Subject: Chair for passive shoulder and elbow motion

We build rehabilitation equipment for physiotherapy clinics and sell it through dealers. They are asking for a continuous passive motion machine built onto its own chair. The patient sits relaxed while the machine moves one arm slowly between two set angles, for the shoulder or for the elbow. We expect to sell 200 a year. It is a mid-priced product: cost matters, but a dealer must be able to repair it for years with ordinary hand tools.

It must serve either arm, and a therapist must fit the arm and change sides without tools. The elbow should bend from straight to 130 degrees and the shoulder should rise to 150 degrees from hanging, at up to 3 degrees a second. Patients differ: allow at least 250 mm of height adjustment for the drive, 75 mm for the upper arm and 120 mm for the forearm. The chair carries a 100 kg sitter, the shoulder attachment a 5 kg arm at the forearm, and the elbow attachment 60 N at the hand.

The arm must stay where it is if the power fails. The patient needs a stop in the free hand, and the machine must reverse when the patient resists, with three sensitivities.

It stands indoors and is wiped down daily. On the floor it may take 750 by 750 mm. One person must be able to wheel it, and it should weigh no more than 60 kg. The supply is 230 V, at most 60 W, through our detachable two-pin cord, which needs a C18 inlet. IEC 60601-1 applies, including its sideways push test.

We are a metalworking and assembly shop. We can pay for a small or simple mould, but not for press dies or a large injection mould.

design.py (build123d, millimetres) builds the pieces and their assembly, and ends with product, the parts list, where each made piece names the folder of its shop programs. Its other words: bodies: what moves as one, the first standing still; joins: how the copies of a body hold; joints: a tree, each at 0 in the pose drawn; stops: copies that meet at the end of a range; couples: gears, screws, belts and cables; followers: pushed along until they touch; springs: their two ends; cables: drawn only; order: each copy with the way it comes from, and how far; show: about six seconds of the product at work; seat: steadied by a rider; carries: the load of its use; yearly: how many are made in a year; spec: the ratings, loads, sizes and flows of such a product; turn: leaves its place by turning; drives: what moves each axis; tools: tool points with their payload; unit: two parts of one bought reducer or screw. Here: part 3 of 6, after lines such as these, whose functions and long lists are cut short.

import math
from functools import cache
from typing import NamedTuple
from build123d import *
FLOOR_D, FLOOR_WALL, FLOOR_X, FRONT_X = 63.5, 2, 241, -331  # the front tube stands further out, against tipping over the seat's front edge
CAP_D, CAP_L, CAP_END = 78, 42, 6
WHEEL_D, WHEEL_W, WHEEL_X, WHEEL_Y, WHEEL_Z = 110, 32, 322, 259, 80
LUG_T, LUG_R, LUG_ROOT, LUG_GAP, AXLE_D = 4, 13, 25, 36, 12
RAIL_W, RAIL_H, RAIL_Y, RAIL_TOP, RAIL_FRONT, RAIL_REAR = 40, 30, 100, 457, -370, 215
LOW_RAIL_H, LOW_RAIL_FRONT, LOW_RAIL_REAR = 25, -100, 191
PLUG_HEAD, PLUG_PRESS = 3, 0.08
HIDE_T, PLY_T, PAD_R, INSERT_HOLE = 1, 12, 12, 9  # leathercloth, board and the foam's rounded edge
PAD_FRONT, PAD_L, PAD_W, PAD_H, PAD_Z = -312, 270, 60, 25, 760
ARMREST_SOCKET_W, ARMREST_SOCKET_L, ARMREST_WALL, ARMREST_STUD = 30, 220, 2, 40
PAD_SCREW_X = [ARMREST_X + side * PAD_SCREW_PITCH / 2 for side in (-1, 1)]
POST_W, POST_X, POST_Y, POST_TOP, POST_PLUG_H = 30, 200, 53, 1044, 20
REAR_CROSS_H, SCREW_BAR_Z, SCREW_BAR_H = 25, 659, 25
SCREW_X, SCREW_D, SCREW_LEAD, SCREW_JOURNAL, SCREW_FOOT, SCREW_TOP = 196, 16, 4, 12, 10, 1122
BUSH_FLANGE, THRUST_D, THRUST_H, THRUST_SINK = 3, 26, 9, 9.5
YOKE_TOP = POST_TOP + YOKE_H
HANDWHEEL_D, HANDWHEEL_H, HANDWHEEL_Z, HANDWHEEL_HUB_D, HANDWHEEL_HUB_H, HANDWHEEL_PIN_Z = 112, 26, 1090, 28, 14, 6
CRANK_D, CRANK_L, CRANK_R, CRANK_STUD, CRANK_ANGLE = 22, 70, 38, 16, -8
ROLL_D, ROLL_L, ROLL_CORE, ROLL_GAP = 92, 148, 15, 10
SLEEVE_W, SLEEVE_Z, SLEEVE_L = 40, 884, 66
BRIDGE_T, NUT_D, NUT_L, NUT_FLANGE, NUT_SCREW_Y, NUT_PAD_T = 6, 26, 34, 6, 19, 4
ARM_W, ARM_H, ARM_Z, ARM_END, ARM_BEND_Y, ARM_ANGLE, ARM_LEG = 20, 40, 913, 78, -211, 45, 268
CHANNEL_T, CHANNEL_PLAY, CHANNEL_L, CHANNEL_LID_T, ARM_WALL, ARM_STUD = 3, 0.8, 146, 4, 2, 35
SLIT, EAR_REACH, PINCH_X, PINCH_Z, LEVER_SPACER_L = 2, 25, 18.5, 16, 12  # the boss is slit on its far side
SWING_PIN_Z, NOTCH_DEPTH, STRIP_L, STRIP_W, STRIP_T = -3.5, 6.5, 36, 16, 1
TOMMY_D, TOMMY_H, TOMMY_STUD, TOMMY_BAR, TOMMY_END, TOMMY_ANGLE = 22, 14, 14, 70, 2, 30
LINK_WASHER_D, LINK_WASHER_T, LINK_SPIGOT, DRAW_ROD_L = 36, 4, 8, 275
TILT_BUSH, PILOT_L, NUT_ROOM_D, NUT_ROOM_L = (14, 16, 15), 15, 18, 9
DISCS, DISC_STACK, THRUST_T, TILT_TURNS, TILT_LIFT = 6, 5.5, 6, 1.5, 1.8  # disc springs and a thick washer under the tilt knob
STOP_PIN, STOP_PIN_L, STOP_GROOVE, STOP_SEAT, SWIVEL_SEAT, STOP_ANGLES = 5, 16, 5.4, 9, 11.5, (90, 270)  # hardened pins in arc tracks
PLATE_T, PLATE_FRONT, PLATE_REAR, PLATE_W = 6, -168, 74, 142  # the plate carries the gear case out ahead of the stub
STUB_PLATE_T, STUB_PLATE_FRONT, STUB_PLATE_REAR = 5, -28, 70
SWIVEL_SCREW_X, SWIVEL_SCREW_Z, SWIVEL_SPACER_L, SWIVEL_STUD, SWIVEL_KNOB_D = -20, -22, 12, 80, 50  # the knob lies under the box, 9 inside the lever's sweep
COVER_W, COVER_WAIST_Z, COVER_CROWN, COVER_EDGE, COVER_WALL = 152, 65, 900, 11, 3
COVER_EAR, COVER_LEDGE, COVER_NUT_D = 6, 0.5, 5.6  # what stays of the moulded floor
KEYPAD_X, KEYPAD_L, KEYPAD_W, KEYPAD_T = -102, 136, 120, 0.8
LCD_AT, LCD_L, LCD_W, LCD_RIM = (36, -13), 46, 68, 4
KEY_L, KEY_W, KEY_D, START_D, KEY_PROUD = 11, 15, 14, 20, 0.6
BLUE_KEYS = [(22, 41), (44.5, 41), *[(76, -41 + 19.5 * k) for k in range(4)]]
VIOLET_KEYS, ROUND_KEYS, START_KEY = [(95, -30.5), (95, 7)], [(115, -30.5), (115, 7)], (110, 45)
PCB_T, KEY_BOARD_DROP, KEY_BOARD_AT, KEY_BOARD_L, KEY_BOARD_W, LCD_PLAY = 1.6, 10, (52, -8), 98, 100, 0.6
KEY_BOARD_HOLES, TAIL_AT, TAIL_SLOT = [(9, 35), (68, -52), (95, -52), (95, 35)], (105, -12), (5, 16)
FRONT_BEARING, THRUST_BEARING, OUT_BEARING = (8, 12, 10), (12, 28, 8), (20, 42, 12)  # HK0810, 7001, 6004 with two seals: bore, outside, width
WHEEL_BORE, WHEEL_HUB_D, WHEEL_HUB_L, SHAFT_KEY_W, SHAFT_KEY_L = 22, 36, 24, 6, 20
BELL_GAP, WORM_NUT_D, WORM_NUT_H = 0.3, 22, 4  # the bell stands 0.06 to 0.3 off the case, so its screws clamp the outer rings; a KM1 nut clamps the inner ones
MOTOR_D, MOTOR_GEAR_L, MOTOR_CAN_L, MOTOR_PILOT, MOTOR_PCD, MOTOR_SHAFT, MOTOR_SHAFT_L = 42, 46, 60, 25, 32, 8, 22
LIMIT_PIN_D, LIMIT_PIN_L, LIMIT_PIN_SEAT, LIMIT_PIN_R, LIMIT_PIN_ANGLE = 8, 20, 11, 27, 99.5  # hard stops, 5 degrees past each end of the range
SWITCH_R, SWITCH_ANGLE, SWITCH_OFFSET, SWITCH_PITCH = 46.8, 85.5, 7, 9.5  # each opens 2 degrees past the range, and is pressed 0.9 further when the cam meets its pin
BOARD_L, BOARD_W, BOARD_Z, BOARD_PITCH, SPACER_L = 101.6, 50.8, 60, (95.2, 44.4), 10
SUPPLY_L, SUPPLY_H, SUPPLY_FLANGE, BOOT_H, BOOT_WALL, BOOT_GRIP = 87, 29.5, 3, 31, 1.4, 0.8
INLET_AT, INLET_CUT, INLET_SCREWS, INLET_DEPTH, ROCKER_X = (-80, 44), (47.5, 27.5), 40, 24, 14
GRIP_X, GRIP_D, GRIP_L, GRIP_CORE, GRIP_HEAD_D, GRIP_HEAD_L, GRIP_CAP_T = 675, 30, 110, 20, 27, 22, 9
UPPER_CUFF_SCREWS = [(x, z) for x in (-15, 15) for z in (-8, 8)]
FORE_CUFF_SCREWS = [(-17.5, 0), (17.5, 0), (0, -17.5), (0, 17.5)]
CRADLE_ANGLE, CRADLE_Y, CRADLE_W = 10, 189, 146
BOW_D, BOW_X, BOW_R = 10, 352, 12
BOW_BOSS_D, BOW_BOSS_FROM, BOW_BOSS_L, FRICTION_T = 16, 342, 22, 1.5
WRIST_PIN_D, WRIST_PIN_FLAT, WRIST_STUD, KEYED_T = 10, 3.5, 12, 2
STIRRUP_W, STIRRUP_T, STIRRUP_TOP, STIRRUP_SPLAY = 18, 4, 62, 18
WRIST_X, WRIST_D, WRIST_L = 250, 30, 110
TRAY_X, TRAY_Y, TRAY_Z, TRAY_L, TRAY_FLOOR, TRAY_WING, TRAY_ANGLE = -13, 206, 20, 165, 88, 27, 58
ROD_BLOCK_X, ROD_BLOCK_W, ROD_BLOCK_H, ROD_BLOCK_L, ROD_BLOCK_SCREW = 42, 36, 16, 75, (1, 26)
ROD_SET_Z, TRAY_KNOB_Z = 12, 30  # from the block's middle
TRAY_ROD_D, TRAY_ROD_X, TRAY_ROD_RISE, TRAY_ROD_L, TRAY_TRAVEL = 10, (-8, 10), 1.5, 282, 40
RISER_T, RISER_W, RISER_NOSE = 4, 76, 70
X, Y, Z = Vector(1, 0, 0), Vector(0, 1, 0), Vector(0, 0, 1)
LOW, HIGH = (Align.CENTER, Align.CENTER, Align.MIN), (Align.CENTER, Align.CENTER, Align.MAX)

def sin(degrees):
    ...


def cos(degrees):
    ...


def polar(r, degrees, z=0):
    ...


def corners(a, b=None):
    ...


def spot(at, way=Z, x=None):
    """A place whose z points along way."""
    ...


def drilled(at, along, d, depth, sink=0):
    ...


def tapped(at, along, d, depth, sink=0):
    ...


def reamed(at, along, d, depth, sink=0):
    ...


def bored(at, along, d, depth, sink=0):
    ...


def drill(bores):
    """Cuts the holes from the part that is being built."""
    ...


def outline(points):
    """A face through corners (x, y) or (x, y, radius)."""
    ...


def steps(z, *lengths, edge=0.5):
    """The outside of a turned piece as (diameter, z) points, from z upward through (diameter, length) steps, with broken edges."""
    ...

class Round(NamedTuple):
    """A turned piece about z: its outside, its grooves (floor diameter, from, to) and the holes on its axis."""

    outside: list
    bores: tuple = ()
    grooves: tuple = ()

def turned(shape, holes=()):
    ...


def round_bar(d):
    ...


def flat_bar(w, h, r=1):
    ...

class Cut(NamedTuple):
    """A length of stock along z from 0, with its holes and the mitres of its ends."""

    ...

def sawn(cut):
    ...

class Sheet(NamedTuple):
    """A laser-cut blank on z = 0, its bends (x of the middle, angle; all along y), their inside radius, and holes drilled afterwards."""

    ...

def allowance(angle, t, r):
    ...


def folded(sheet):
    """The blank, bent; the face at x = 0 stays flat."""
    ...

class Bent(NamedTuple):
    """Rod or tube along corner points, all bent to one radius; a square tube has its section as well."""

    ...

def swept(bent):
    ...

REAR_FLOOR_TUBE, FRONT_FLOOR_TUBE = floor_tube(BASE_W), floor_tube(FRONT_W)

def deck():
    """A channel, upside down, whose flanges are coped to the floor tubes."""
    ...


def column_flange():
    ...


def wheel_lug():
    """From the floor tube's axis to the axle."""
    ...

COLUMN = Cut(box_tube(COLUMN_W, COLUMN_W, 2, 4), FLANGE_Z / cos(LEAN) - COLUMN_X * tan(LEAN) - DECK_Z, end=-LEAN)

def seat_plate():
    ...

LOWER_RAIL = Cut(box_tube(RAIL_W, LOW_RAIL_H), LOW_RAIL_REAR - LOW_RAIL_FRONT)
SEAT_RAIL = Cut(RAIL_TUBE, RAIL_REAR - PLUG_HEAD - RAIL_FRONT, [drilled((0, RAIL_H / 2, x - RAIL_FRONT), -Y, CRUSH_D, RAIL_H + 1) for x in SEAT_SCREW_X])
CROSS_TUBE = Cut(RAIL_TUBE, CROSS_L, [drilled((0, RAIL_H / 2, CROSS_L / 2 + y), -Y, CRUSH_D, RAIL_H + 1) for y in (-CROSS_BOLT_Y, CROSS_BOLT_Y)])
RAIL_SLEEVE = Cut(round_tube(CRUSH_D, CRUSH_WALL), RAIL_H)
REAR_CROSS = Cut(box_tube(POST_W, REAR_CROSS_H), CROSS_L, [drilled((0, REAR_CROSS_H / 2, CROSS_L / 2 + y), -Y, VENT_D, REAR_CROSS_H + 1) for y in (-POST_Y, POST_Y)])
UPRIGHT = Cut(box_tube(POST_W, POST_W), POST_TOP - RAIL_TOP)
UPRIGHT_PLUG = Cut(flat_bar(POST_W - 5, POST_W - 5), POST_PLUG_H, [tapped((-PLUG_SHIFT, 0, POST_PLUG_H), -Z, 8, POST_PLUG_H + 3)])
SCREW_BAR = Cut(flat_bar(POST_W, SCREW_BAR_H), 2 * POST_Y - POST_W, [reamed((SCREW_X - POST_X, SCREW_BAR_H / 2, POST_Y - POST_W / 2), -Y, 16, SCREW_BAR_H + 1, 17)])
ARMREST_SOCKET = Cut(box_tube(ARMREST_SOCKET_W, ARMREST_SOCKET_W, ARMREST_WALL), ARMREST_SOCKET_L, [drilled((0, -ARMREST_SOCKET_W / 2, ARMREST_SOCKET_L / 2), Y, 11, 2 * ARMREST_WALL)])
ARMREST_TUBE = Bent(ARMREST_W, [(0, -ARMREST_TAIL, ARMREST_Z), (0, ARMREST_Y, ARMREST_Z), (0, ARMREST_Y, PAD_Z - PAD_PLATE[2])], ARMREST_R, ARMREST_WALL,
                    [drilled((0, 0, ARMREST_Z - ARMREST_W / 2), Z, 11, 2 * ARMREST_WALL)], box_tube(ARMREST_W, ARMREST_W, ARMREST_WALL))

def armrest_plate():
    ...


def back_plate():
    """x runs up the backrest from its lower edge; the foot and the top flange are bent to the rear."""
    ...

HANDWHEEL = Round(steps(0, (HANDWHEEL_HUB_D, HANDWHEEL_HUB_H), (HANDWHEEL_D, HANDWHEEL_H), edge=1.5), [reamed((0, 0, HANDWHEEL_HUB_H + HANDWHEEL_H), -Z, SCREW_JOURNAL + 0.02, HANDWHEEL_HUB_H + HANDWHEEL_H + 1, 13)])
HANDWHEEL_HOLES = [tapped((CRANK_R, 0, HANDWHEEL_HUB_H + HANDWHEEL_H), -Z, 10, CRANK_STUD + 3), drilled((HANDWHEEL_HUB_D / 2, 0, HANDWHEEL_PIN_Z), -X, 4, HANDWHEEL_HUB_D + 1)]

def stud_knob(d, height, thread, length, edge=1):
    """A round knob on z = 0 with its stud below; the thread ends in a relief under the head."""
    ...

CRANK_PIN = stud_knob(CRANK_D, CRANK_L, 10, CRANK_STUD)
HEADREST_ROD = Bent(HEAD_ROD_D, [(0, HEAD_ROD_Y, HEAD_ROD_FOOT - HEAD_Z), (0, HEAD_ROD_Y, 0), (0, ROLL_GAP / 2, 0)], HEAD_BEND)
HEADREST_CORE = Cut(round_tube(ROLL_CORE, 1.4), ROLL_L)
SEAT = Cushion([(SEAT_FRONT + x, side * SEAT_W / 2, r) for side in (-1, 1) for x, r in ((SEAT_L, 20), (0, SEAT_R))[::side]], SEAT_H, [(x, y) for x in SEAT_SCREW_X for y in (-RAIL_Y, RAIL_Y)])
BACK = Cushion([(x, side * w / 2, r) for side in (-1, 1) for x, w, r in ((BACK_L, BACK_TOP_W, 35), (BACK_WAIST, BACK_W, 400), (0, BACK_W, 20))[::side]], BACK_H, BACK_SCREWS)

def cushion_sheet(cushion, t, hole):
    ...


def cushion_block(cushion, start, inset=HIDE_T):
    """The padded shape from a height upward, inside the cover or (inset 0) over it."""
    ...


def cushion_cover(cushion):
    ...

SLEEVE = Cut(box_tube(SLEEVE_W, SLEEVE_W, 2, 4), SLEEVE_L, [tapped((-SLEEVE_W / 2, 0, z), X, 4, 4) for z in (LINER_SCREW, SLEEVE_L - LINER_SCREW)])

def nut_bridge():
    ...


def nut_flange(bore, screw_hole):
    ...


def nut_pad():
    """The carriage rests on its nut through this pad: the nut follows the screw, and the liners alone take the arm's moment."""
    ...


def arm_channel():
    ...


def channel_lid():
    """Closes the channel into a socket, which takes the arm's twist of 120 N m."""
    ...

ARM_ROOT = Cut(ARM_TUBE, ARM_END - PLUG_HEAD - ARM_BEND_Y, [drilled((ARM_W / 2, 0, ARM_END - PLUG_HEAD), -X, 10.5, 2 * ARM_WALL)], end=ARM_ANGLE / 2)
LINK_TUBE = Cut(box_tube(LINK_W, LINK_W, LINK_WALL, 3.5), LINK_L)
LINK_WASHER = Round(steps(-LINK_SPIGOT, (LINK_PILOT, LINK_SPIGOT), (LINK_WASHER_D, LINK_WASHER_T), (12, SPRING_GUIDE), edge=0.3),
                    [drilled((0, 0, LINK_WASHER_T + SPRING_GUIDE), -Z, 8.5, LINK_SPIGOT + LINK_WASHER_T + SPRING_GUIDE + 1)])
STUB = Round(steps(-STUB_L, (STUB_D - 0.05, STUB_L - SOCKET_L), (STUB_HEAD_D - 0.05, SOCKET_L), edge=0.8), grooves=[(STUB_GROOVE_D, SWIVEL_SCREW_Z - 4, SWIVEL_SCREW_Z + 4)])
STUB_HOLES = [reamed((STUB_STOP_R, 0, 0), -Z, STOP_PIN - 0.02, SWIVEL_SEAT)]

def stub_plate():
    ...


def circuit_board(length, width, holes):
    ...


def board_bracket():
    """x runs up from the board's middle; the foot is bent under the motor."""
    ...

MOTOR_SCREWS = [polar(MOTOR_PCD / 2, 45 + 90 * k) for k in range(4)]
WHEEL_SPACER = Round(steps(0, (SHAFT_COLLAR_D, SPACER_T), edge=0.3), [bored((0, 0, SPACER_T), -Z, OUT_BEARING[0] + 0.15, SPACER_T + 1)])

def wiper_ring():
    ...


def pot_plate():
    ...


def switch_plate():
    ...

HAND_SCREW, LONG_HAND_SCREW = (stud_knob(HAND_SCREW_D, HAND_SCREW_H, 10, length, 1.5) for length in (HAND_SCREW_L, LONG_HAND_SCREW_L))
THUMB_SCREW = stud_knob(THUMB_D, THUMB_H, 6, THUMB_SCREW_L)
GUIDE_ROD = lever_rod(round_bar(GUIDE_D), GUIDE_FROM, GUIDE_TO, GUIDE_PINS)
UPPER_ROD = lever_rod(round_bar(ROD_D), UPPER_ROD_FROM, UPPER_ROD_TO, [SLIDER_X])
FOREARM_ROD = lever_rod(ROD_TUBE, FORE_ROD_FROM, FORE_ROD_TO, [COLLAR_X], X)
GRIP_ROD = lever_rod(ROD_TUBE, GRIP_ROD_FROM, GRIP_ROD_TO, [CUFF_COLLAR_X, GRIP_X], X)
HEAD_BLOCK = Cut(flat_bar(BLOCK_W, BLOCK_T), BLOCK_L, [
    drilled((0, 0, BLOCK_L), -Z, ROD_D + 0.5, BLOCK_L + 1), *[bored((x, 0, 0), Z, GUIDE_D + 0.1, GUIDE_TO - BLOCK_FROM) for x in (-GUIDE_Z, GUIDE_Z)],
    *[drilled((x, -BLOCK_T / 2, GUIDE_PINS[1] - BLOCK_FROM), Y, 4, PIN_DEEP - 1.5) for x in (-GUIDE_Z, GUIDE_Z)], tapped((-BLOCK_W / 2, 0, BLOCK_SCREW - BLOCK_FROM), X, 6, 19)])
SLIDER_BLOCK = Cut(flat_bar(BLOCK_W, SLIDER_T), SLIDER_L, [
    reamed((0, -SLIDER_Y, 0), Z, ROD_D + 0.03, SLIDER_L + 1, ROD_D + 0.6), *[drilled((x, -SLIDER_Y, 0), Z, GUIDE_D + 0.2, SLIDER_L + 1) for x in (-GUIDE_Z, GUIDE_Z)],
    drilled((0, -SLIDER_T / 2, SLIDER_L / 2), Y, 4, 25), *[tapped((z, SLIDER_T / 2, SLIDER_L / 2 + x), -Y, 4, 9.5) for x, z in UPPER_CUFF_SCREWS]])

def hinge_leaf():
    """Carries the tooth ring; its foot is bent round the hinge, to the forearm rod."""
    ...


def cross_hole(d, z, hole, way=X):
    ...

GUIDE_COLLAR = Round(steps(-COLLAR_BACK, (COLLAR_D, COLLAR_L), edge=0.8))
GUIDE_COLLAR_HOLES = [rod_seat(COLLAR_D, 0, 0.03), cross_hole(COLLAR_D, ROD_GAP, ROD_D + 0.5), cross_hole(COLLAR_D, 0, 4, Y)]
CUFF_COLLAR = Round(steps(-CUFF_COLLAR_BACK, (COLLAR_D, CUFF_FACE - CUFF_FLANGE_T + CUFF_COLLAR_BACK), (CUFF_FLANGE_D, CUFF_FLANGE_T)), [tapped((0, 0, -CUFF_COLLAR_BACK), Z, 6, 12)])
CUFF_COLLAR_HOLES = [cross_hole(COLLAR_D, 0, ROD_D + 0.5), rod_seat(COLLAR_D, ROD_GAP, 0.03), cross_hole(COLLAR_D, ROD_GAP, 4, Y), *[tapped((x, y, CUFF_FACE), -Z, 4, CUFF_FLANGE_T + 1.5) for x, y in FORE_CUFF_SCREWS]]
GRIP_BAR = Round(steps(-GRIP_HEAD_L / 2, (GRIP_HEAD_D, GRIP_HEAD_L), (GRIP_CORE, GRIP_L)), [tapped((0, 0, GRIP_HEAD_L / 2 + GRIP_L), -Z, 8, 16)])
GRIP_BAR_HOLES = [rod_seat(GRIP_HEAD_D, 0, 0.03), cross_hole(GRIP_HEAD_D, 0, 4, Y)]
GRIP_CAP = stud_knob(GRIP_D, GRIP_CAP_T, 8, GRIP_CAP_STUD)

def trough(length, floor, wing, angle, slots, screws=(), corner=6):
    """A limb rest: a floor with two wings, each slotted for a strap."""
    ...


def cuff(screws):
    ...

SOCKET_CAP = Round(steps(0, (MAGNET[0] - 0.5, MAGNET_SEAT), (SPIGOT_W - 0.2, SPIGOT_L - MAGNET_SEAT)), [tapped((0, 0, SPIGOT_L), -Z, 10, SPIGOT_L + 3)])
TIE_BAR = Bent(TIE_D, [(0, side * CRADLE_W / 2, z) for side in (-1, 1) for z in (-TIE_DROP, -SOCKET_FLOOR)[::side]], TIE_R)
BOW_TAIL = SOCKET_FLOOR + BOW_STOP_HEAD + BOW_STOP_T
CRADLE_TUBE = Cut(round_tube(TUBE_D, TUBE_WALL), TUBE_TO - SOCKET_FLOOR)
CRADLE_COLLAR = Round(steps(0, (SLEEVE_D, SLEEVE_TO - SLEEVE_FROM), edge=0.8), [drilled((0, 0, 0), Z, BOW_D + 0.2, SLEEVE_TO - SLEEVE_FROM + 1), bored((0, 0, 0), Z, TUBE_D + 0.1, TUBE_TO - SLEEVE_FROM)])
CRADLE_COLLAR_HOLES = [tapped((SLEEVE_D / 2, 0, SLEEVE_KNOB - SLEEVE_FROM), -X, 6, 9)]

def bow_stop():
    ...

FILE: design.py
BOW_ROD = Bent(BOW_D, [(BOW_TAIL, CRADLE_W / 2, 0), (BOW_X, CRADLE_W / 2, 0), (BOW_X, BOW_BOSS_D / 2, 0)], BOW_R, holes=[tapped((BOW_TAIL, CRADLE_W / 2, 0), X, 4, 10)])
BOW_BOSS = Round(steps(0, (BOW_BOSS_D, BOW_BOSS_L)), [reamed((0, 0, BOW_BOSS_L), -Z, WRIST_PIN_D, BOW_BOSS_L + 1)])
STIRRUP_X, KEYED_X = BOW_BOSS_FROM - FRICTION_T, BOW_BOSS_FROM + BOW_BOSS_L + FRICTION_T

# The wrist pin is welded into the stirrup, and its journal takes the grip's moment. Its flat carries the keyed washer round, so turning the grip never works the wing nut.
WRIST_PIN_END = KEYED_X + KEYED_T - 0.5
WRIST_PIN = stud_knob(WRIST_PIN_D - 0.06, WRIST_PIN_END - STIRRUP_X + STIRRUP_T, 6, WRIST_STUD, 0.3)


def make_wrist_pin():
    with BuildPart() as pin:
        add(turned(WRIST_PIN))
        with Locations((WRIST_PIN_FLAT, 0, 0)):
            Box(WRIST_PIN_D, WRIST_PIN_D, KEYED_T + 1, align=(Align.MIN, Align.CENTER, Align.MIN), mode=Mode.SUBTRACT)
    return pin.part


def keyed_washer():
    with BuildSketch() as hole:
        Circle(WRIST_PIN_D / 2 + 0.1)
        with Locations((WRIST_PIN_FLAT + 0.1, 0)):
            Rectangle(WRIST_PIN_D, WRIST_PIN_D, align=(Align.MIN, Align.CENTER), mode=Mode.SUBTRACT)
    with BuildSketch() as blank:
        Circle(BOW_BOSS_D / 2)
        add(hole.sketch, mode=Mode.SUBTRACT)
    return Sheet(blank.face(), KEYED_T)


WRIST_BAR = Round(steps(-WRIST_L / 2, (GRIP_CORE, WRIST_L)), [tapped((0, 0, side * WRIST_L / 2), -side * Z, 5, 12) for side in (-1, 1)])


def stirrup():
    """Carries the wrist grip: a top, two splayed legs and two parallel ends."""
    t = r = STIRRUP_T
    first, second, mid = 90 - STIRRUP_SPLAY, STIRRUP_SPLAY, r + t / 2
    leg = (WRIST_L / 2 + t / 2 - STIRRUP_TOP / 2 - mid) / sin(STIRRUP_SPLAY)
    eye = STIRRUP_X - WRIST_X - t / 2 - mid - leg * cos(STIRRUP_SPLAY)
    knee = STIRRUP_TOP / 2 + allowance(first, t, r) + leg
    end = knee + allowance(second, t, r) + eye
    with BuildSketch() as blank:
        SlotCenterToCenter(2 * end, STIRRUP_W)
        with Locations((-end, 0), (end, 0)):
            Circle(2.65, mode=Mode.SUBTRACT)
        Circle(WRIST_PIN_D / 2, mode=Mode.SUBTRACT)
    return Sheet(blank.face(), t, [(side * x, angle) for x, angle in ((knee + allowance(second, t, r) / 2, second), ((STIRRUP_TOP + allowance(first, t, r)) / 2, first)) for side in (-1, 1)], r)


ROD_BLOCK = Cut(flat_bar(ROD_BLOCK_W, ROD_BLOCK_H), ROD_BLOCK_L, [
    *[drilled((x, TRAY_ROD_RISE, 0), Z, TRAY_ROD_D + 0.2, ROD_BLOCK_L + 1) for x in TRAY_ROD_X],
    *[drilled((ROD_BLOCK_SCREW[0], ROD_BLOCK_H / 2, ROD_BLOCK_L / 2 + side * ROD_BLOCK_SCREW[1]), -Y, 4.5, ROD_BLOCK_H + 1) for side in (-1, 1)],
    tapped((TRAY_ROD_X[0], -ROD_BLOCK_H / 2, ROD_BLOCK_L / 2 + TRAY_KNOB_Z), Y, 5, 9), *[tapped((x, -ROD_BLOCK_H / 2, ROD_BLOCK_L / 2 + ROD_SET_Z), Y, 4, 9) for x in TRAY_ROD_X]])
TRAY_ROD = Cut(round_bar(TRAY_ROD_D), TRAY_ROD_L)
RISER_Z = -PLATE_T - STUB_PLATE_T


def tray_riser():
    """A channel on the tray's block, where two thumb screws let it be turned round for the other side; y runs forward from the block's middle."""
    t = RISER_T
    web, bend = RISER_W / 2 - 2 * t, allowance(90, t, t)
    root, top, half = web + bend + 4, web + bend + TRAY_Z - RISER_Z - 2 * t, ROD_BLOCK_W / 2
    points = [(side * x, y, r) for side in (-1, 1) for x, y, r in ((top, -half, 0), (top, half + RISER_NOSE, 0), (top - 8, half + RISER_NOSE, 3), (root + 8, half, 4), (root, half, 0))[::side]]
    return Sheet(outline(points), t, [(side * (web + bend / 2), 90) for side in (-1, 1)], t, [tapped((side * ROD_BLOCK_SCREW[1], -ROD_BLOCK_SCREW[0], t), -Z, 4, t + 2) for side in (-1, 1)])


def tray():
    return trough(TRAY_L, TRAY_FLOOR, TRAY_WING, TRAY_ANGLE, [-42], corner=2)


# ================================================================ Sawn, bent, folded and turned pieces, from the shapes above
def make_deck():
    return folded(deck())


def make_rear_floor_tube():
    return sawn(REAR_FLOOR_TUBE)


def make_front_floor_tube():
    return sawn(FRONT_FLOOR_TUBE)


def make_column():
    return sawn(COLUMN)


def make_column_flange():
    return folded(column_flange())


@cache
def make_wheel_lug():
    return folded(wheel_lug())


def make_seat_plate():
    return folded(seat_plate())


@cache
def make_lower_rail():
    return sawn(LOWER_RAIL)


@cache
def make_seat_rail():
    return sawn(SEAT_RAIL)


@cache
def make_cross_tube():
    return sawn(CROSS_TUBE)


@cache
def make_rail_sleeve():
    return sawn(RAIL_SLEEVE)


def make_rear_cross_tube():
    return sawn(REAR_CROSS)


@cache
def make_upright():
    return sawn(UPRIGHT)


@cache
def make_upright_plug():
    return sawn(UPRIGHT_PLUG)


def make_screw_bar():
    return sawn(SCREW_BAR)


def make_armrest_tube():
    return swept(ARMREST_TUBE)


def make_armrest_socket():
    return sawn(ARMREST_SOCKET)


def make_armrest_plate():
    return folded(armrest_plate())


def make_seat_panel():
    return folded(cushion_sheet(SEAT, HIDE_T, 8))


def make_seat_board():
    return folded(cushion_sheet(SEAT, PLY_T, INSERT_HOLE))


def make_seat_foam():
    return cushion_block(SEAT, HIDE_T + PLY_T)


def make_seat_cover():
    return cushion_cover(SEAT)


def make_back_panel():
    return folded(cushion_sheet(BACK, HIDE_T, 8))


def make_back_board():
    return folded(cushion_sheet(BACK, PLY_T, INSERT_HOLE))


def make_back_foam():
    return cushion_block(BACK, HIDE_T + PLY_T)


def make_back_cover():
    return cushion_cover(BACK)


def make_back_plate():
    return folded(back_plate())


def make_handwheel():
    return turned(HANDWHEEL, HANDWHEEL_HOLES)


def make_crank_pin():
    return turned(CRANK_PIN)


@cache
def make_headrest_rod():
    return swept(HEADREST_ROD)


def make_headrest_core():
    return sawn(HEADREST_CORE)


@cache
def make_sleeve():
    return sawn(SLEEVE)


def make_nut_bridge():
    return folded(nut_bridge())


def make_nut_pad():
    return folded(nut_pad())


def make_arm_channel():
    return folded(arm_channel())


def make_channel_lid():
    return folded(channel_lid())


def make_inner_arm():
    return sawn(ARM_ROOT)


def make_link_tube():
    return sawn(LINK_TUBE)


def make_link_washer():
    return turned(LINK_WASHER)


def make_stub():
    return turned(STUB, STUB_HOLES)


def make_stub_plate():
    return folded(stub_plate())


def make_pot_plate():
    return folded(pot_plate())


def make_switch_plate():
    return folded(switch_plate())


@cache
def make_board_bracket():
    return folded(board_bracket())


def make_control_board():
    return circuit_board(BOARD_L, BOARD_W, corners(*BOARD_PITCH))


def make_key_board():
    return circuit_board(KEY_BOARD_L, KEY_BOARD_W, [(x - KEY_BOARD_AT[0], y - KEY_BOARD_AT[1]) for x, y in KEY_BOARD_HOLES])


@cache
def make_rod_block():
    return sawn(ROD_BLOCK)

def make_wheel_spacer():
    return turned(WHEEL_SPACER)


@cache
def make_wiper_ring():
    return folded(wiper_ring())


def make_hand_screw():
    return turned(HAND_SCREW)


@cache
def make_guide_rod():
    return sawn(GUIDE_ROD)


def make_head_block():
    return sawn(HEAD_BLOCK)


@cache
def make_thumb_screw():
    return turned(THUMB_SCREW)


def make_socket_cap():
    return turned(SOCKET_CAP)


@cache
def make_long_hand_screw():
    return turned(LONG_HAND_SCREW)


def make_tie_bar():
    return swept(TIE_BAR)


@cache
def make_cradle_tube():
    return sawn(CRADLE_TUBE)


@cache
def make_cradle_collar():
    return turned(CRADLE_COLLAR, CRADLE_COLLAR_HOLES)


def make_slider_block():
    return sawn(SLIDER_BLOCK)


def make_upper_rod():
    return sawn(UPPER_ROD)


def make_upper_cuff():
    return folded(cuff(UPPER_CUFF_SCREWS))


def make_hinge_leaf():
    return folded(hinge_leaf())


def make_forearm_rod():
    return sawn(FOREARM_ROD)


def make_guide_collar():
    return turned(GUIDE_COLLAR, GUIDE_COLLAR_HOLES)


def make_grip_rod():
    return sawn(GRIP_ROD)


def make_cuff_collar():
    return turned(CUFF_COLLAR, CUFF_COLLAR_HOLES)


def make_forearm_cuff():
    return folded(cuff(FORE_CUFF_SCREWS))


def make_grip_bar():
    return turned(GRIP_BAR, GRIP_BAR_HOLES)


def make_grip_cap():
    return turned(GRIP_CAP)


@cache
def make_bow_rod():
    return swept(BOW_ROD)


@cache
def make_bow_stop():
    return folded(bow_stop())


def make_keyed_washer():
    return folded(keyed_washer())


def make_bow_boss():
    return turned(BOW_BOSS)


def make_stirrup():
    return folded(stirrup())


def make_wrist_bar():
    return turned(WRIST_BAR)


@cache
def make_tray_rod():
    return sawn(TRAY_ROD)


def make_tray_riser():
    return folded(tray_riser())


def make_tray():
    return folded(tray())


# ================================================================ Bought parts
HEADS = {"ISO4762": {4: (7, 4), 5: (8.5, 5), 6: (10, 6)}, "ISO7380": {3: (5.7, 1.65), 4: (7.6, 2.2), 5: (9.5, 2.75), 6: (10.5, 3.3), 8: (14, 4.4)},
         "ISO7045": {2: (4, 1.6), 3: (5.6, 2.4)}, "ISO10642": {3: (6.72, 1.86), 5: (11.2, 3.1)}}  # diameter, height
LOCK_NUTS = {6: (10, 5.2, 7), 8: (13, 6.8, 9.2), 10: (16, 8.4, 11.4)}  # across flats, hexagon, over all


def lathed(*profile):
    """A solid of revolution through (radius, z) points."""
    with BuildPart() as part:
        revolve(Face(Wire.make_polygon([(r, 0, z) for r, z in profile])), Axis.Z)
    return part.part


def ring(bore, outside, height, z=0):
    return lathed((bore / 2, z), (outside / 2, z), (outside / 2, z + height), (bore / 2, z + height))


def hexagon(flats, z, height, mode=Mode.ADD):
    add(Solid.extrude(Face(Wire.make_polygon([polar(flats / 2 / cos(30), 60 * k, z) for k in range(6)])), (0, 0, height)), mode=mode)


def shank(d, length):
    """A screw's chamfered end."""
    return [(0, -length), (0.38 * d, -length), (d / 2, 0.12 * d - length)]


def screw(standard, d, length):
    rim, height = HEADS.get(standard, {}).get(d, (d, 0))
    r = rim / 2
    head = {"ISO4762": [(d / 2, 0), (r, 0), (r, 0.9 * height), (0.9 * r, height)], "ISO10642": [(d / 2, -height), (r, 0)], "ISO4026": [(d / 2, 0)], "ISO4017": [(d / 2, 0)]}.get(
        standard, [(d / 2, 0), (r, 0), (r, 0.2 * height), (0.85 * r, 0.55 * height), (0.5 * r, height)])
    with BuildPart() as part:
        add(lathed(*shank(d, length), *head, (0, head[-1][1])))
        if standard == "ISO4017":
            hexagon(1.6 * d, 0, 0.64 * d)
        else:
            hexagon(d * (0.8 if standard == "ISO4762" else 0.5 if standard == "ISO4026" else 0.6), head[-1][1], -0.4 * d, Mode.SUBTRACT)
    return part.part


def nut(d, flats, height, crown=0):
    with BuildPart() as part:
        hexagon(flats, 0, height)
        Cylinder(0.46 * flats, crown or height, align=LOW)
        Cylinder(d / 2, 3 * flats, mode=Mode.SUBTRACT)
    return part.part


def dowel(d, length):
    return lathed((0, 0), (0.4 * d, 0), (d / 2, d / 10), (d / 2, length - d / 10), (0.4 * d, length), (0, length))


@cache
def make_stop_pin():
    return dowel(STOP_PIN, STOP_PIN_L)


def spring_pin(length):
    with BuildPart() as pin:
        add(lathed((1.2, 0), (1.6, 0), (2, -0.75), (2, 0.75 - length), (1.6, -length), (1.2, -length)))
        Box(0.5, 4, length, align=(Align.CENTER, Align.MAX, Align.MAX), mode=Mode.SUBTRACT)
    return pin.part


def flanged_bush(bore, length):
    r = bore / 2
    return lathed((r, BUSH_FLANGE), (r + 6, BUSH_FLANGE), (r + 6, 0), (r + 3, 0), (r + 3, BUSH_FLANGE - length), (r, BUSH_FLANGE - length))


def bearing_ring(sizes, outer):
    bore, outside, width = sizes
    land = bore + 0.32 * (outside - bore)
    return ring(land + 0.2, outside, width) if outer else ring(bore, land, width)


def make_circlip():
    inner, gap = 11.5 / 2, 3.3  # DIN 471, 12 x 1
    with BuildPart() as clip:
        with BuildSketch():
            with Locations((0, 0.36)):
                Circle(inner + 1.44)
            with Locations((0, -0.6 * inner)):
                Rectangle(gap + 6.8, inner + 3.3, align=(Align.CENTER, Align.MAX))
            Circle(inner + 3.3, mode=Mode.INTERSECT)
            Circle(inner, mode=Mode.SUBTRACT)
            Rectangle(gap, 20, align=(Align.CENTER, Align.MAX), mode=Mode.SUBTRACT)
            with Locations((-3.35, -6.5), (3.35, -6.5)):
                Circle(0.85, mode=Mode.SUBTRACT)
        extrude(amount=1)
    return clip.part


@cache
def make_wood_insert():
    return lathed((3, 1.2), (7, 1.2), (7, 0), (5.5, 0), (5.5, -9.5), (4.25, -10.8), (3, -10.8))


def make_shaft_key():
    with BuildPart() as key:
        with BuildSketch():
            SlotOverall(SHAFT_KEY_L, SHAFT_KEY_W)
        extrude(amount=SHAFT_KEY_W)
    return key.part


def make_wing_nut():
    with BuildPart() as wings:
        with BuildSketch(Plane.XZ):
            add(outline([(x * side, z) for side in (-1, 1) for x, z in ((4.8, 2.8), (15, 13.8), (10.2, 15.6), (4.8, 7.8))[::side]]))
        extrude(amount=1.2, both=True)
        Cone(6, 4.8, 7.8, align=LOW)
        Cylinder(3, 40, mode=Mode.SUBTRACT)
    return wings.part


def star_knob(d, height, hub, hub_h, thread, stud=0):
    with BuildPart() as knob:
        with BuildSketch(Plane.XY.offset(hub_h)) as star:
            Circle(d / 2)
            with PolarLocations(0.56 * d, 7):
                Circle(0.15 * d, mode=Mode.SUBTRACT)
            fillet(star.vertices(), 0.06 * d)
        extrude(amount=height - hub_h)
        add(lathed((0, 0), (d / 2 + 1, 0), (d / 2 + 1, height - 0.14 * d), (0.3 * d, height), (0, height)), mode=Mode.INTERSECT)
        Cylinder(hub / 2, hub_h, align=LOW)
        if stud:
            add(lathed(*shank(thread, stud), (thread / 2, 0), (0, 0)))
        else:
            Cylinder(thread / 2, 14, align=LOW, mode=Mode.SUBTRACT)
    return knob.part


def round_knob(d, height, hub, hub_h, thread, stud):
    return lathed(*shank(thread, stud), (thread / 2, 0), (hub / 2, 0), (hub / 2, hub_h), (d / 2 - 1.5, hub_h), (d / 2, hub_h + 1.5), (d / 2, height - 2), (d / 2 - 2, height), (0, height))


def knurled_screw(thread, length):
    """DIN 464, with a collar under its disc."""
    height, disc = {4: (9.5, 3.5), 5: (11.5, 4), 6: (15, 5)}[thread]
    rim = [(d / 2, z) for d, z in steps(0, (2 * thread, height - disc), (4 * thread, disc), edge=0.4)]
    return lathed(*shank(thread, length), (thread / 2, 0), *rim, (0, height))


CLAMP_STUD, CLAMP_HUB_D, CLAMP_HUB_H, CLAMP_HANDLE_D, CLAMP_HANDLE_L = 40, 17, 19, 15, 42


def make_clamp_lever():
    with BuildPart() as lever:
        add(round_knob(CLAMP_HUB_D, CLAMP_HUB_H, 12, 2, 6, CLAMP_STUD))
        with Locations(spot((0, 0, CLAMP_HUB_H / 2 + 1), X)):
            Cylinder(CLAMP_HANDLE_D / 2 - 1, 12, align=LOW)
            add(lathed((0, 12), (CLAMP_HANDLE_D / 2, 12), (CLAMP_HANDLE_D / 2, CLAMP_HANDLE_L - 1), (CLAMP_HANDLE_D / 2 - 1, CLAMP_HANDLE_L), (0, CLAMP_HANDLE_L)))
    return lever.part


def make_tommy_screw():
    with BuildPart() as tommy:
        add(lathed(*shank(8, TOMMY_STUD), (4, 0), *[(d / 2, z) for d, z in steps(0, (TOMMY_D, TOMMY_H), edge=1)], (0, TOMMY_H)))
        drill([drilled((TOMMY_D / 2, 0, TOMMY_H / 2), -X, 6.2, TOMMY_D + 1)])
    return tommy.part


def make_tommy_bar():
    return turned(Round(steps(0, (7, TOMMY_END), (6, TOMMY_BAR - 2 * TOMMY_END), (7, TOMMY_END), edge=0.3)))


def make_cord_tie():
    with BuildPart() as tie:
        add(ring(4, 6, 2.5, 1))
        with Locations((4.3, 0, 0)):
            Box(3.5, 4.4, 4.5, align=LOW)
    return tie.part


def tube_plug(w, h, r=3, wall=2):
    with BuildPart() as plug:
        for inset, height, mode in ((0, PLUG_HEAD, Mode.ADD), (wall - PLUG_PRESS / 2, -13, Mode.ADD), (wall + 2, -13, Mode.SUBTRACT)):
            with BuildSketch():
                RectangleRounded(w - 2 * inset, h - 2 * inset, max(r - inset, 0.5)) if h else Circle(w / 2 - inset)
            extrude(amount=height, mode=mode)
        chamfer(plug.faces().sort_by(Axis.Z)[-1].edges(), 0.8)
    return plug.part


def soft_ring(bore, outside, length, edge):
    with BuildPart() as part:
        Cylinder(outside / 2, length, align=LOW)
        fillet(part.edges().filter_by(GeomType.CIRCLE), edge)
        Cylinder(bore / 2, length, align=LOW, mode=Mode.SUBTRACT)
    return part.part


@cache
def make_floor_cap():
    with BuildPart() as cap:
        with Locations((0, 0, CAP_END)):
            Cylinder(CAP_D / 2, CAP_L, align=HIGH)
        fillet(cap.edges().filter_by(GeomType.CIRCLE), 4)
        Cylinder(0.975 * FLOOR_D / 2, CAP_L, align=HIGH, mode=Mode.SUBTRACT)
    return cap.part


@cache
def make_wheel():
    with BuildPart() as wheel:
        add(soft_ring(AXLE_D + 0.2, WHEEL_D, WHEEL_W, 5).moved(Pos(0, 0, -WHEEL_W / 2)))
        for z in (-WHEEL_W / 2, WHEEL_W / 2 - 3):
            add(ring(30, WHEEL_D - 34, 3, z), mode=Mode.SUBTRACT)
        add(ring(AXLE_D + 0.2, 22, LUG_GAP - 1, (1 - LUG_GAP) / 2))
    return wheel.part


def make_armrest_pad():
    with BuildPart() as pad:
        with BuildSketch():
            RectangleRounded(PAD_L, PAD_W, 14, align=(Align.MIN, Align.CENTER))
        extrude(amount=PAD_H)
        fillet(pad.faces().sort_by(Axis.Z)[-1].edges(), 7)
        drill([bored((x - PAD_FRONT, 0, 0), Z, 6, 14) for x in PAD_SCREW_X])
    return pad.part


SCREW_BAR_TOP, THRUST_Z = SCREW_BAR_Z + SCREW_BAR_H, YOKE_TOP - THRUST_SINK
BRIDGE_Z = SLEEVE_Z + SLEEVE_L - BRIDGE_T - 4


def make_lift_screw():
    """Tr16 x 4 with machined ends, drawn at the thread's outside diameter and at its height on the chair."""
    foot, shoulder, clip = SCREW_BAR_TOP + BUSH_FLANGE + 1, POST_TOP - BUSH_FLANGE - 0.3, THRUST_Z + THRUST_H
    shape = Round(steps(foot - 14, (SCREW_FOOT - 0.04, 14), (SCREW_D, shoulder - foot), (SCREW_JOURNAL - 0.02, SCREW_TOP - shoulder)), grooves=[(11.5, clip - 0.1, clip + 1)])
    return turned(shape, [cross_hole(SCREW_JOURNAL, HANDWHEEL_Z + HANDWHEEL_PIN_Z, 4, polar(1, CRANK_ANGLE))])


def make_lift_nut():
    with BuildPart() as lift_nut:
        extrude(nut_flange(SCREW_D + 0.1, 7), NUT_FLANGE, dir=-Z)
        add(ring(SCREW_D + 0.1, NUT_D - 1, NUT_L, -NUT_L))
    return lift_nut.part


MOTOR_L, MOTOR_TABS = MOTOR_GEAR_L + MOTOR_CAN_L, [(0, -14), (0, 14)]


def make_gearmotor():
    r = MOTOR_D / 2
    with BuildPart() as motor:
        add(lathed((0, -8), (MOTOR_SHAFT / 2 + 0.05, -8), (MOTOR_SHAFT / 2 + 0.05, 2.5), (MOTOR_PILOT / 2, 2.5), (MOTOR_PILOT / 2, 0), (r, 0), (r, -MOTOR_GEAR_L), (r - 1, -MOTOR_GEAR_L - 1),
                   (r - 0.2, -MOTOR_GEAR_L - 2), (r - 0.2, 1 - MOTOR_L), (r - 1.2, -MOTOR_L), (7, -MOTOR_L), (7, -MOTOR_L - 2), (0, -MOTOR_L - 2)))
        with Locations(*[(x, y, -MOTOR_L) for x, y in MOTOR_TABS]):
            Box(3.8, 0.5, 6, align=HIGH)
        drill([bored(p, -Z, 4, 8) for p in MOTOR_SCREWS])
    return motor.part


def flatted_shaft(d, start, end, flat, flat_l):
    with BuildPart() as shaft:
        add(lathed((0, start), (d / 2, start), (d / 2, end - 0.4), (d / 2 - 0.4, end), (0, end)))
        with Locations((flat - d / 2, 0, end)):
            Box(d, d, flat_l, align=(Align.MIN, Align.CENTER, Align.MAX), mode=Mode.SUBTRACT)
    return shaft.part


def make_potentiometer():
    with BuildPart() as pot:
        add(lathed((0, -8.5), (8.25, -8.5), (8.25, 0), (3.5, 0), (3.5, 7), (3.06, 7), (3.06, -1.5), (0, -1.5)))
        with Locations((0, -6.25, -2.6)):
            Box(14, 12.5, 1.4)
        with Locations(*[(x, -8.75, -3.55) for x in (-5, 0, 5)]):
            Box(2.2, 17.5, 0.5)
        with Locations((7.8, 0, 0.5)):
            Box(0.9, 2.4, 2)
    return pot.part


SWITCH_T, SWITCH_HINGE, SWITCH_LIFT, SWITCH_SWING, SWITCH_ROLLER = 6.4, (-8.6, 7.6), 12.5, 12, (16, 3.4, 4.8)


@cache
def make_limit_switch():
    with BuildPart() as case:
        with Locations((0, 2.2, 0)):
            Box(19.8, 10.2, SWITCH_T, align=LOW)
        with Locations(*[(x, -6.1, SWITCH_T / 2) for x in (-8, 0.8, 8)]):
            Box(0.5, 6.4, 3.2)
        with GridLocations(SWITCH_PITCH, 0, 2, 1):
            Cylinder(1.175, SWITCH_T, align=LOW, mode=Mode.SUBTRACT)
        with Locations((*SWITCH_HINGE, SWITCH_T / 2)):
            Cylinder(0.65, 3.8, mode=Mode.SUBTRACT)
    return case.part


@cache
def make_switch_lever():
    reach, rise, roller = SWITCH_ROLLER
    with BuildPart() as lever:
        with Locations(Pos(*SWITCH_HINGE, SWITCH_T / 2) * Rot(0, 0, SWITCH_LIFT)):
            Cylinder(0.6, 3.6)
            Box(reach + 1, 0.3, 3.6, align=(Align.MIN, Align.CENTER, Align.CENTER))
            with Locations((reach, rise / 2, 0)):
                Box(2, rise, 3.6)
            with Locations((reach, rise, 0)):
                Cylinder(roller / 2, 3)
    return lever.part


def make_mains_inlet():
    with BuildPart() as inlet:
        with BuildSketch():
            RectangleRounded(INLET_CUT[0] + 4, INLET_CUT[1] + 3.5, 3)
            SlotCenterToCenter(INLET_SCREWS, 10, rotation=90)
        extrude(amount=3)
        drill([drilled((0, side * INLET_SCREWS / 2, 3), -Z, 3.4, 4, 6.72) for side in (-1, 1)])
        with BuildSketch():
            RectangleRounded(INLET_CUT[0] - 0.4, INLET_CUT[1] - 0.4, 2.3)
        extrude(amount=-INLET_DEPTH)
        with BuildSketch(Plane.XY.offset(3)):
            add(outline([(x, side * y) for side in (-1, 1) for x, y in ((-21.8, 12.3), (-10.2, 12.3), (-5.2, 7.3))[::-side]]))
        extrude(amount=-16.5, mode=Mode.SUBTRACT)
        with Locations((-15.5, -7, -14), (-15.5, 7, -14)):
            Box(4, 2, 15.5, align=LOW)
        with Locations((ROCKER_X, 0, 3)):
            Box(13, 19.2, 18, mode=Mode.SUBTRACT)
        with Locations((ROCKER_X, -4, -INLET_DEPTH), (ROCKER_X, 4, -INLET_DEPTH)):
            Box(4.8, 0.8, 8, align=HIGH)
        with Locations((0.3, 0, 3)):
            Box(8, 24, 1, align=LOW)  # fuse drawer
    return inlet.part


def make_mains_rocker():
    with BuildPart() as rocker:
        with BuildSketch(Plane.YZ):
            Polygon((-8.8, 3.2), (0, 1.8), (8.8, 3.2), (8.2, -3), (-8.2, -3), align=None)
        extrude(amount=6.4, both=True)
    return rocker.part


def make_inlet_boot():
    """Stretched 6% over the inlet's back: it covers the tags, and grips each lead a second time."""
    with BuildPart() as boot:
        for wall, height, mode in ((BOOT_WALL, BOOT_H, Mode.ADD), (-BOOT_GRIP, BOOT_H - BOOT_WALL, Mode.SUBTRACT)):
            with BuildSketch():
                RectangleRounded(INLET_CUT[0] - 0.4 + 2 * wall, INLET_CUT[1] - 0.4 + 2 * wall, 2.3 + wall)
            extrude(amount=-height, mode=mode)
        drill([drilled((ROCKER_X, 4 * side, -BOOT_H), Z, 2.8, BOOT_WALL) for side in (-1, 1)])
    return boot.part


def make_power_supply():
    with BuildPart() as supply:
        with BuildSketch():
            RectangleRounded(BOARD_L, BOARD_W, 2)
            with Locations(*corners(*BOARD_PITCH)):
                Circle(1.7, mode=Mode.SUBTRACT)
        extrude(amount=SUPPLY_FLANGE)
        with BuildSketch():
            RectangleRounded(SUPPLY_L, BOARD_W, 2)
        extrude(amount=SUPPLY_H)
    return supply.part


def header(length, width, height):
    """A shrouded, keyed header with its plug pushed home."""
    with BuildPart() as socket:
        Box(length, width, 0.7 * height, align=LOW)
        Box(length - 1.6, width - 1.6, height, align=LOW)
        with Locations((0, width / 2, 0.35 * height)):
            Box(2, 1.6, 0.35 * height, align=LOW, mode=Mode.SUBTRACT)
    return socket.part


def make_keypad():
    with BuildPart() as keypad:
        with BuildSketch():
            RectangleRounded(KEYPAD_L, KEYPAD_W, 2, align=(Align.MIN, Align.CENTER))
            with Locations(LCD_AT):
                RectangleRounded(LCD_L, LCD_W, 2, mode=Mode.SUBTRACT)
        extrude(amount=KEYPAD_T)
        with BuildSketch(Plane.XY.offset(KEYPAD_T)):
            with Locations(*BLUE_KEYS, *VIOLET_KEYS):
                RectangleRounded(KEY_L, KEY_W, 2)
            with Locations(*ROUND_KEYS):
                Circle(KEY_D / 2)
            with Locations(START_KEY):
                Circle(START_D / 2)
        extrude(amount=KEY_PROUD)
        chamfer(keypad.edges().group_by(Axis.Z)[-1], 0.4)
    return keypad.part


def make_keypad_window():
    with BuildPart() as window:
        with BuildSketch():
            RectangleRounded(LCD_L, LCD_W, 2)
        extrude(amount=KEYPAD_T)
    return window.part


def make_tail_socket():
    with BuildPart() as socket:
        Box(6, 16, 2.6, align=LOW)
    return socket.part


def make_display():
    with BuildPart() as display:
        Box(LCD_L + 2 * LCD_RIM, LCD_W + 2 * LCD_RIM, KEY_BOARD_DROP - COVER_WALL - 0.6, align=LOW)
        with BuildSketch():
            RectangleRounded(LCD_L, LCD_W, 2)
        extrude(amount=KEY_BOARD_DROP - 0.3)
    return display.part


JACK_FRONT, JACK_BACK, JACK_PLUG_L = 9.5, 10, 34


def make_stop_socket():
    with BuildPart() as socket:
        add(lathed((0, -6.5), (6, -6.5), (6, -2), (7.5, -2), (7.5, 0), (6, 0), (6, JACK_FRONT), (4.8, JACK_FRONT), (4.8, 1), (0, 1)))
        with Locations((-2.7, 0, -JACK_BACK), (2.7, 0, -JACK_BACK)):
            Cylinder(0.5, 4, align=LOW)
    return socket.part


def make_stop_plug():
    return lathed((0, 0), (4.65, 0), (4.65, 8.5), (6, 8.5), (6, 3.5), (7.5, 3.5), (7.5, 12), (6.5, 12), (6.5, 24), (4.5, 28), (4.5, JACK_PLUG_L), (2.2, JACK_PLUG_L), (2.2, 26), (0, 26))


BUTTON_DEPTH, BUTTON_TRAVEL = 33, 2.5


def make_stop_switch():
    with BuildPart() as switch:
        add(lathed((0, -26), (7, -26), (7, -15), (8, -15), (8, 0), (9, 0), (9, 1.2), (8.2, 2), (6.05, 2), (6.05, -0.5 - BUTTON_TRAVEL), (0, -0.5 - BUTTON_TRAVEL)))
        with Locations(*[(x, 0, -BUTTON_DEPTH) for x in (-4, 0, 4)]):
            Box(0.5, 2.8, 7, align=LOW)
    return switch.part


@cache
def make_axle_sleeve():
    return ring(8.1, AXLE_D, LUG_GAP, -LUG_GAP / 2)


@cache
def make_axle_bolt():
    return screw("ISO7380", 8, 55)


@cache
def make_axle_nut():
    return nut(8, *LOCK_NUTS[8])


@cache
def make_column_bolt():
    return screw("ISO4017", 10, 30)


@cache
def make_column_washer():
    return ring(10.5, 20, 2)


@cache
def make_column_nut():
    return nut(10, *LOCK_NUTS[10])


@cache
def make_seat_rail_plug():
    return tube_plug(RAIL_W, RAIL_H)


@cache
def make_lower_rail_plug():
    return tube_plug(RAIL_W, LOW_RAIL_H)


def make_armrest_knob():
    return star_knob(50, 21, 18, 4, 10, ARMREST_STUD)


@cache
def make_armrest_screw():
    return screw("ISO7380", 6, 16)


@cache
def make_seat_screw():
    return screw("ISO7380", 6, 40)


@cache
def make_back_screw():
    return screw("ISO7380", 6, 12)


@cache
def make_foot_bolt():
    return screw("ISO7380", 6, 45)


@cache
def make_foot_washer():
    return ring(6.4, 12, 1.6)


@cache
def make_foot_nut():
    return nut(6, *LOCK_NUTS[6])


@cache
def make_yoke_screw():
    return screw("ISO7380", 8, 40)


def make_foot_bush():
    return flanged_bush(SCREW_FOOT, 10)


def make_head_bush():
    return flanged_bush(SCREW_JOURNAL, 8)


def make_thrust_race():
    return ring(13, THRUST_D, THRUST_H - 3.3)


@cache
def make_headrest_set_screw():
    return screw("ISO4026", 6, 10)


@cache
def make_yoke_end_screw():
    return screw("ISO7380", 4, 6)


def make_thrust_washer():
    return ring(SCREW_JOURNAL, THRUST_D - 0.2, 3.3, THRUST_H - 3.3)


def make_handwheel_pin():
    return spring_pin(24)


def make_headrest_roll():
    return soft_ring(ROLL_CORE, ROLL_D, ROLL_L, 4)


def make_weld_nut():
    return nut(10, 17, 8)


@cache
def make_liner_screw():
    return screw("ISO7380", 4, 4)


@cache
def make_lift_nut_screw():
    shoulder = NUT_FLANGE + NUT_PAD_T
    with BuildPart() as part:
        add(lathed(*shank(5, 9.5), (2.5, 0), (3, 0), (3, shoulder), (5, shoulder), (5, shoulder + 4.5), (0, shoulder + 4.5)))
        hexagon(3, shoulder + 4.5, -2.5, Mode.SUBTRACT)
    return part.part


def make_arm_plug():
    return tube_plug(ARM_W, ARM_H)


def make_arm_knob():
    return star_knob(50, 21, 18, 4, 10, ARM_STUD)


def make_lever_spacer():
    return ring(6.4, 12, LEVER_SPACER_L)


@cache
def make_link_strip():
    with BuildPart() as strip:
        Box(STRIP_L, STRIP_W, STRIP_T, align=LOW)
    return strip.part


def make_post_washer():
    return ring(6.4, 35, 1.5)


def make_post_screw():
    return lathed(*shank(6, 12), (3, 0), (8, 0), (8, 8), (7, 9), (0, 9))


def make_draw_rod():
    return lathed(*shank(8, DRAW_ROD_L), (4, 0), (0, 0))


def make_tilt_bush():
    return ring(*TILT_BUSH)


@cache
def make_tilt_spring():
    """DIN 2093 C 25, pressed down by three quarters of its cone."""
    height, t = DISC_STACK / DISCS, 0.7
    return lathed((12.5, 0), (12.5, t), (6.1, height), (6.1, height - t))


def make_knob_washer():
    return ring(13, 30, THRUST_T)


def make_draw_nut():
    return nut(8, 13, 4)


def make_catch_knob():
    """DIN 466, M4."""
    return lathed((2, 0), *[(d / 2, z) for d, z in steps(0, (8, 6), (16, 3.5), edge=0.4)], (2, 9.5))


def make_tilt_knob():
    return star_knob(40, 19, 18, 6, 8)


@cache
def make_socket_screw():
    return screw("ISO10642", 5, 16)


def make_swivel_spacer():
    return ring(8.4, 16, SWIVEL_SPACER_L)


def make_swivel_knob():
    return star_knob(SWIVEL_KNOB_D, 21, 18, 7, 8, SWIVEL_STUD)


@cache
def make_stub_plate_screw():
    return screw("ISO7380", 5, 10)


@cache
def make_case_screw():
    return screw("ISO7380", 6, 16)


@cache
def make_lid_screw():
    return screw("ISO4762", 5, 16)


@cache
def make_limit_pin():
    return dowel(LIMIT_PIN_D, LIMIT_PIN_L)


@cache
def make_output_bearing():
    return bearing_ring(OUT_BEARING, True)


def make_worm_needle_bearing():
    return ring(*FRONT_BEARING)


def make_grease_nipple():
    with BuildPart() as nipple:
        add(lathed(*shank(6, 5.5), (3, 0), (3, 3), (2.4, 4), (2.4, 6), (3.25, 7.5), (3.25, 8.5), (2, 10.5), (0, 10.5)))
        hexagon(7, 0, 3)
    return nipple.part


@cache
def make_worm_bearing():
    return bearing_ring(THRUST_BEARING, True)


@cache
def make_bell_screw():
    return screw("ISO4762", 4, 50)


@cache
def make_motor_screw():
    return screw("ISO4762", 4, 16)


def make_pot_nut():
    return nut(7, 10, 2.5)


@cache
def make_switch_screw():
    return screw("ISO7045", 2, 12)


@cache
def make_bracket_screw():
    return screw("ISO7380", 3, 6)


@cache
def make_board_spacer():
    return ring(3.2, 6, SPACER_L)


@cache
def make_board_screw():
    return screw("ISO7045", 3, 16)


@cache
def make_inlet_screw():
    return screw("ISO10642", 3, 8)


def make_stop_socket_nut():
    return nut(12, 14, 2)


@cache
def make_cover_insert():
    return lathed((2, -2.7), (COVER_NUT_D / 2, -2.7), (COVER_NUT_D / 2, 0), (4.4, 0), (4.4, 2.5), (2, 2.5))


@cache
def make_cover_screw():
    return screw("ISO7380", 4, 12)


@cache
def make_key_board_screw():
    return screw("ISO10642", 3, 16)


@cache
def make_key_board_spacer():
    return nut(3, 5.5, KEY_BOARD_DROP - COVER_WALL)


@cache
def make_key_board_nut():
    return nut(3, 5.5, 2.4)


def make_supply_connector():
    return header(7.5, 6.4, 9.8)


@cache
def make_two_pole_connector():
    return header(7.4, 5.8, 9.8)


def make_three_pole_connector():
    return header(9.9, 5.8, 9.8)


def make_four_pole_connector():
    return header(12.4, 5.8, 9.8)


@cache
def make_sensor_connector():
    return header(10, 5, 8.5)


@cache
def make_ribbon_connector():
    return header(33, 8.9, 13)


def make_stop_switch_nut():
    return nut(16, 18, 3)


def make_stop_button():
    return lathed((0, -0.5), (6, -0.5), (6, 4.7), (5.7, 5), (0, 5))


@cache
def make_block_screw():
    return screw("ISO4762", 4, 20)


def make_tray_knob():
    return knurled_screw(5, 10)


@cache
def make_riser_screw():
    return knurled_screw(4, 20)


def make_worm_nut():
    """DIN 981 KM1: its narrow face bears on the inner ring alone."""
    with BuildPart() as part:
        add(lathed((6, 0), (8.5, 0), (WORM_NUT_D / 2, 1.4), (WORM_NUT_D / 2, WORM_NUT_H), (6, WORM_NUT_H)))
        with PolarLocations(WORM_NUT_D / 2, 4):
            Box(4, 3, WORM_NUT_H, align=LOW, mode=Mode.SUBTRACT)
    return part.part


@cache
def make_worm_bearing_ring():
    return bearing_ring(THRUST_BEARING, False)
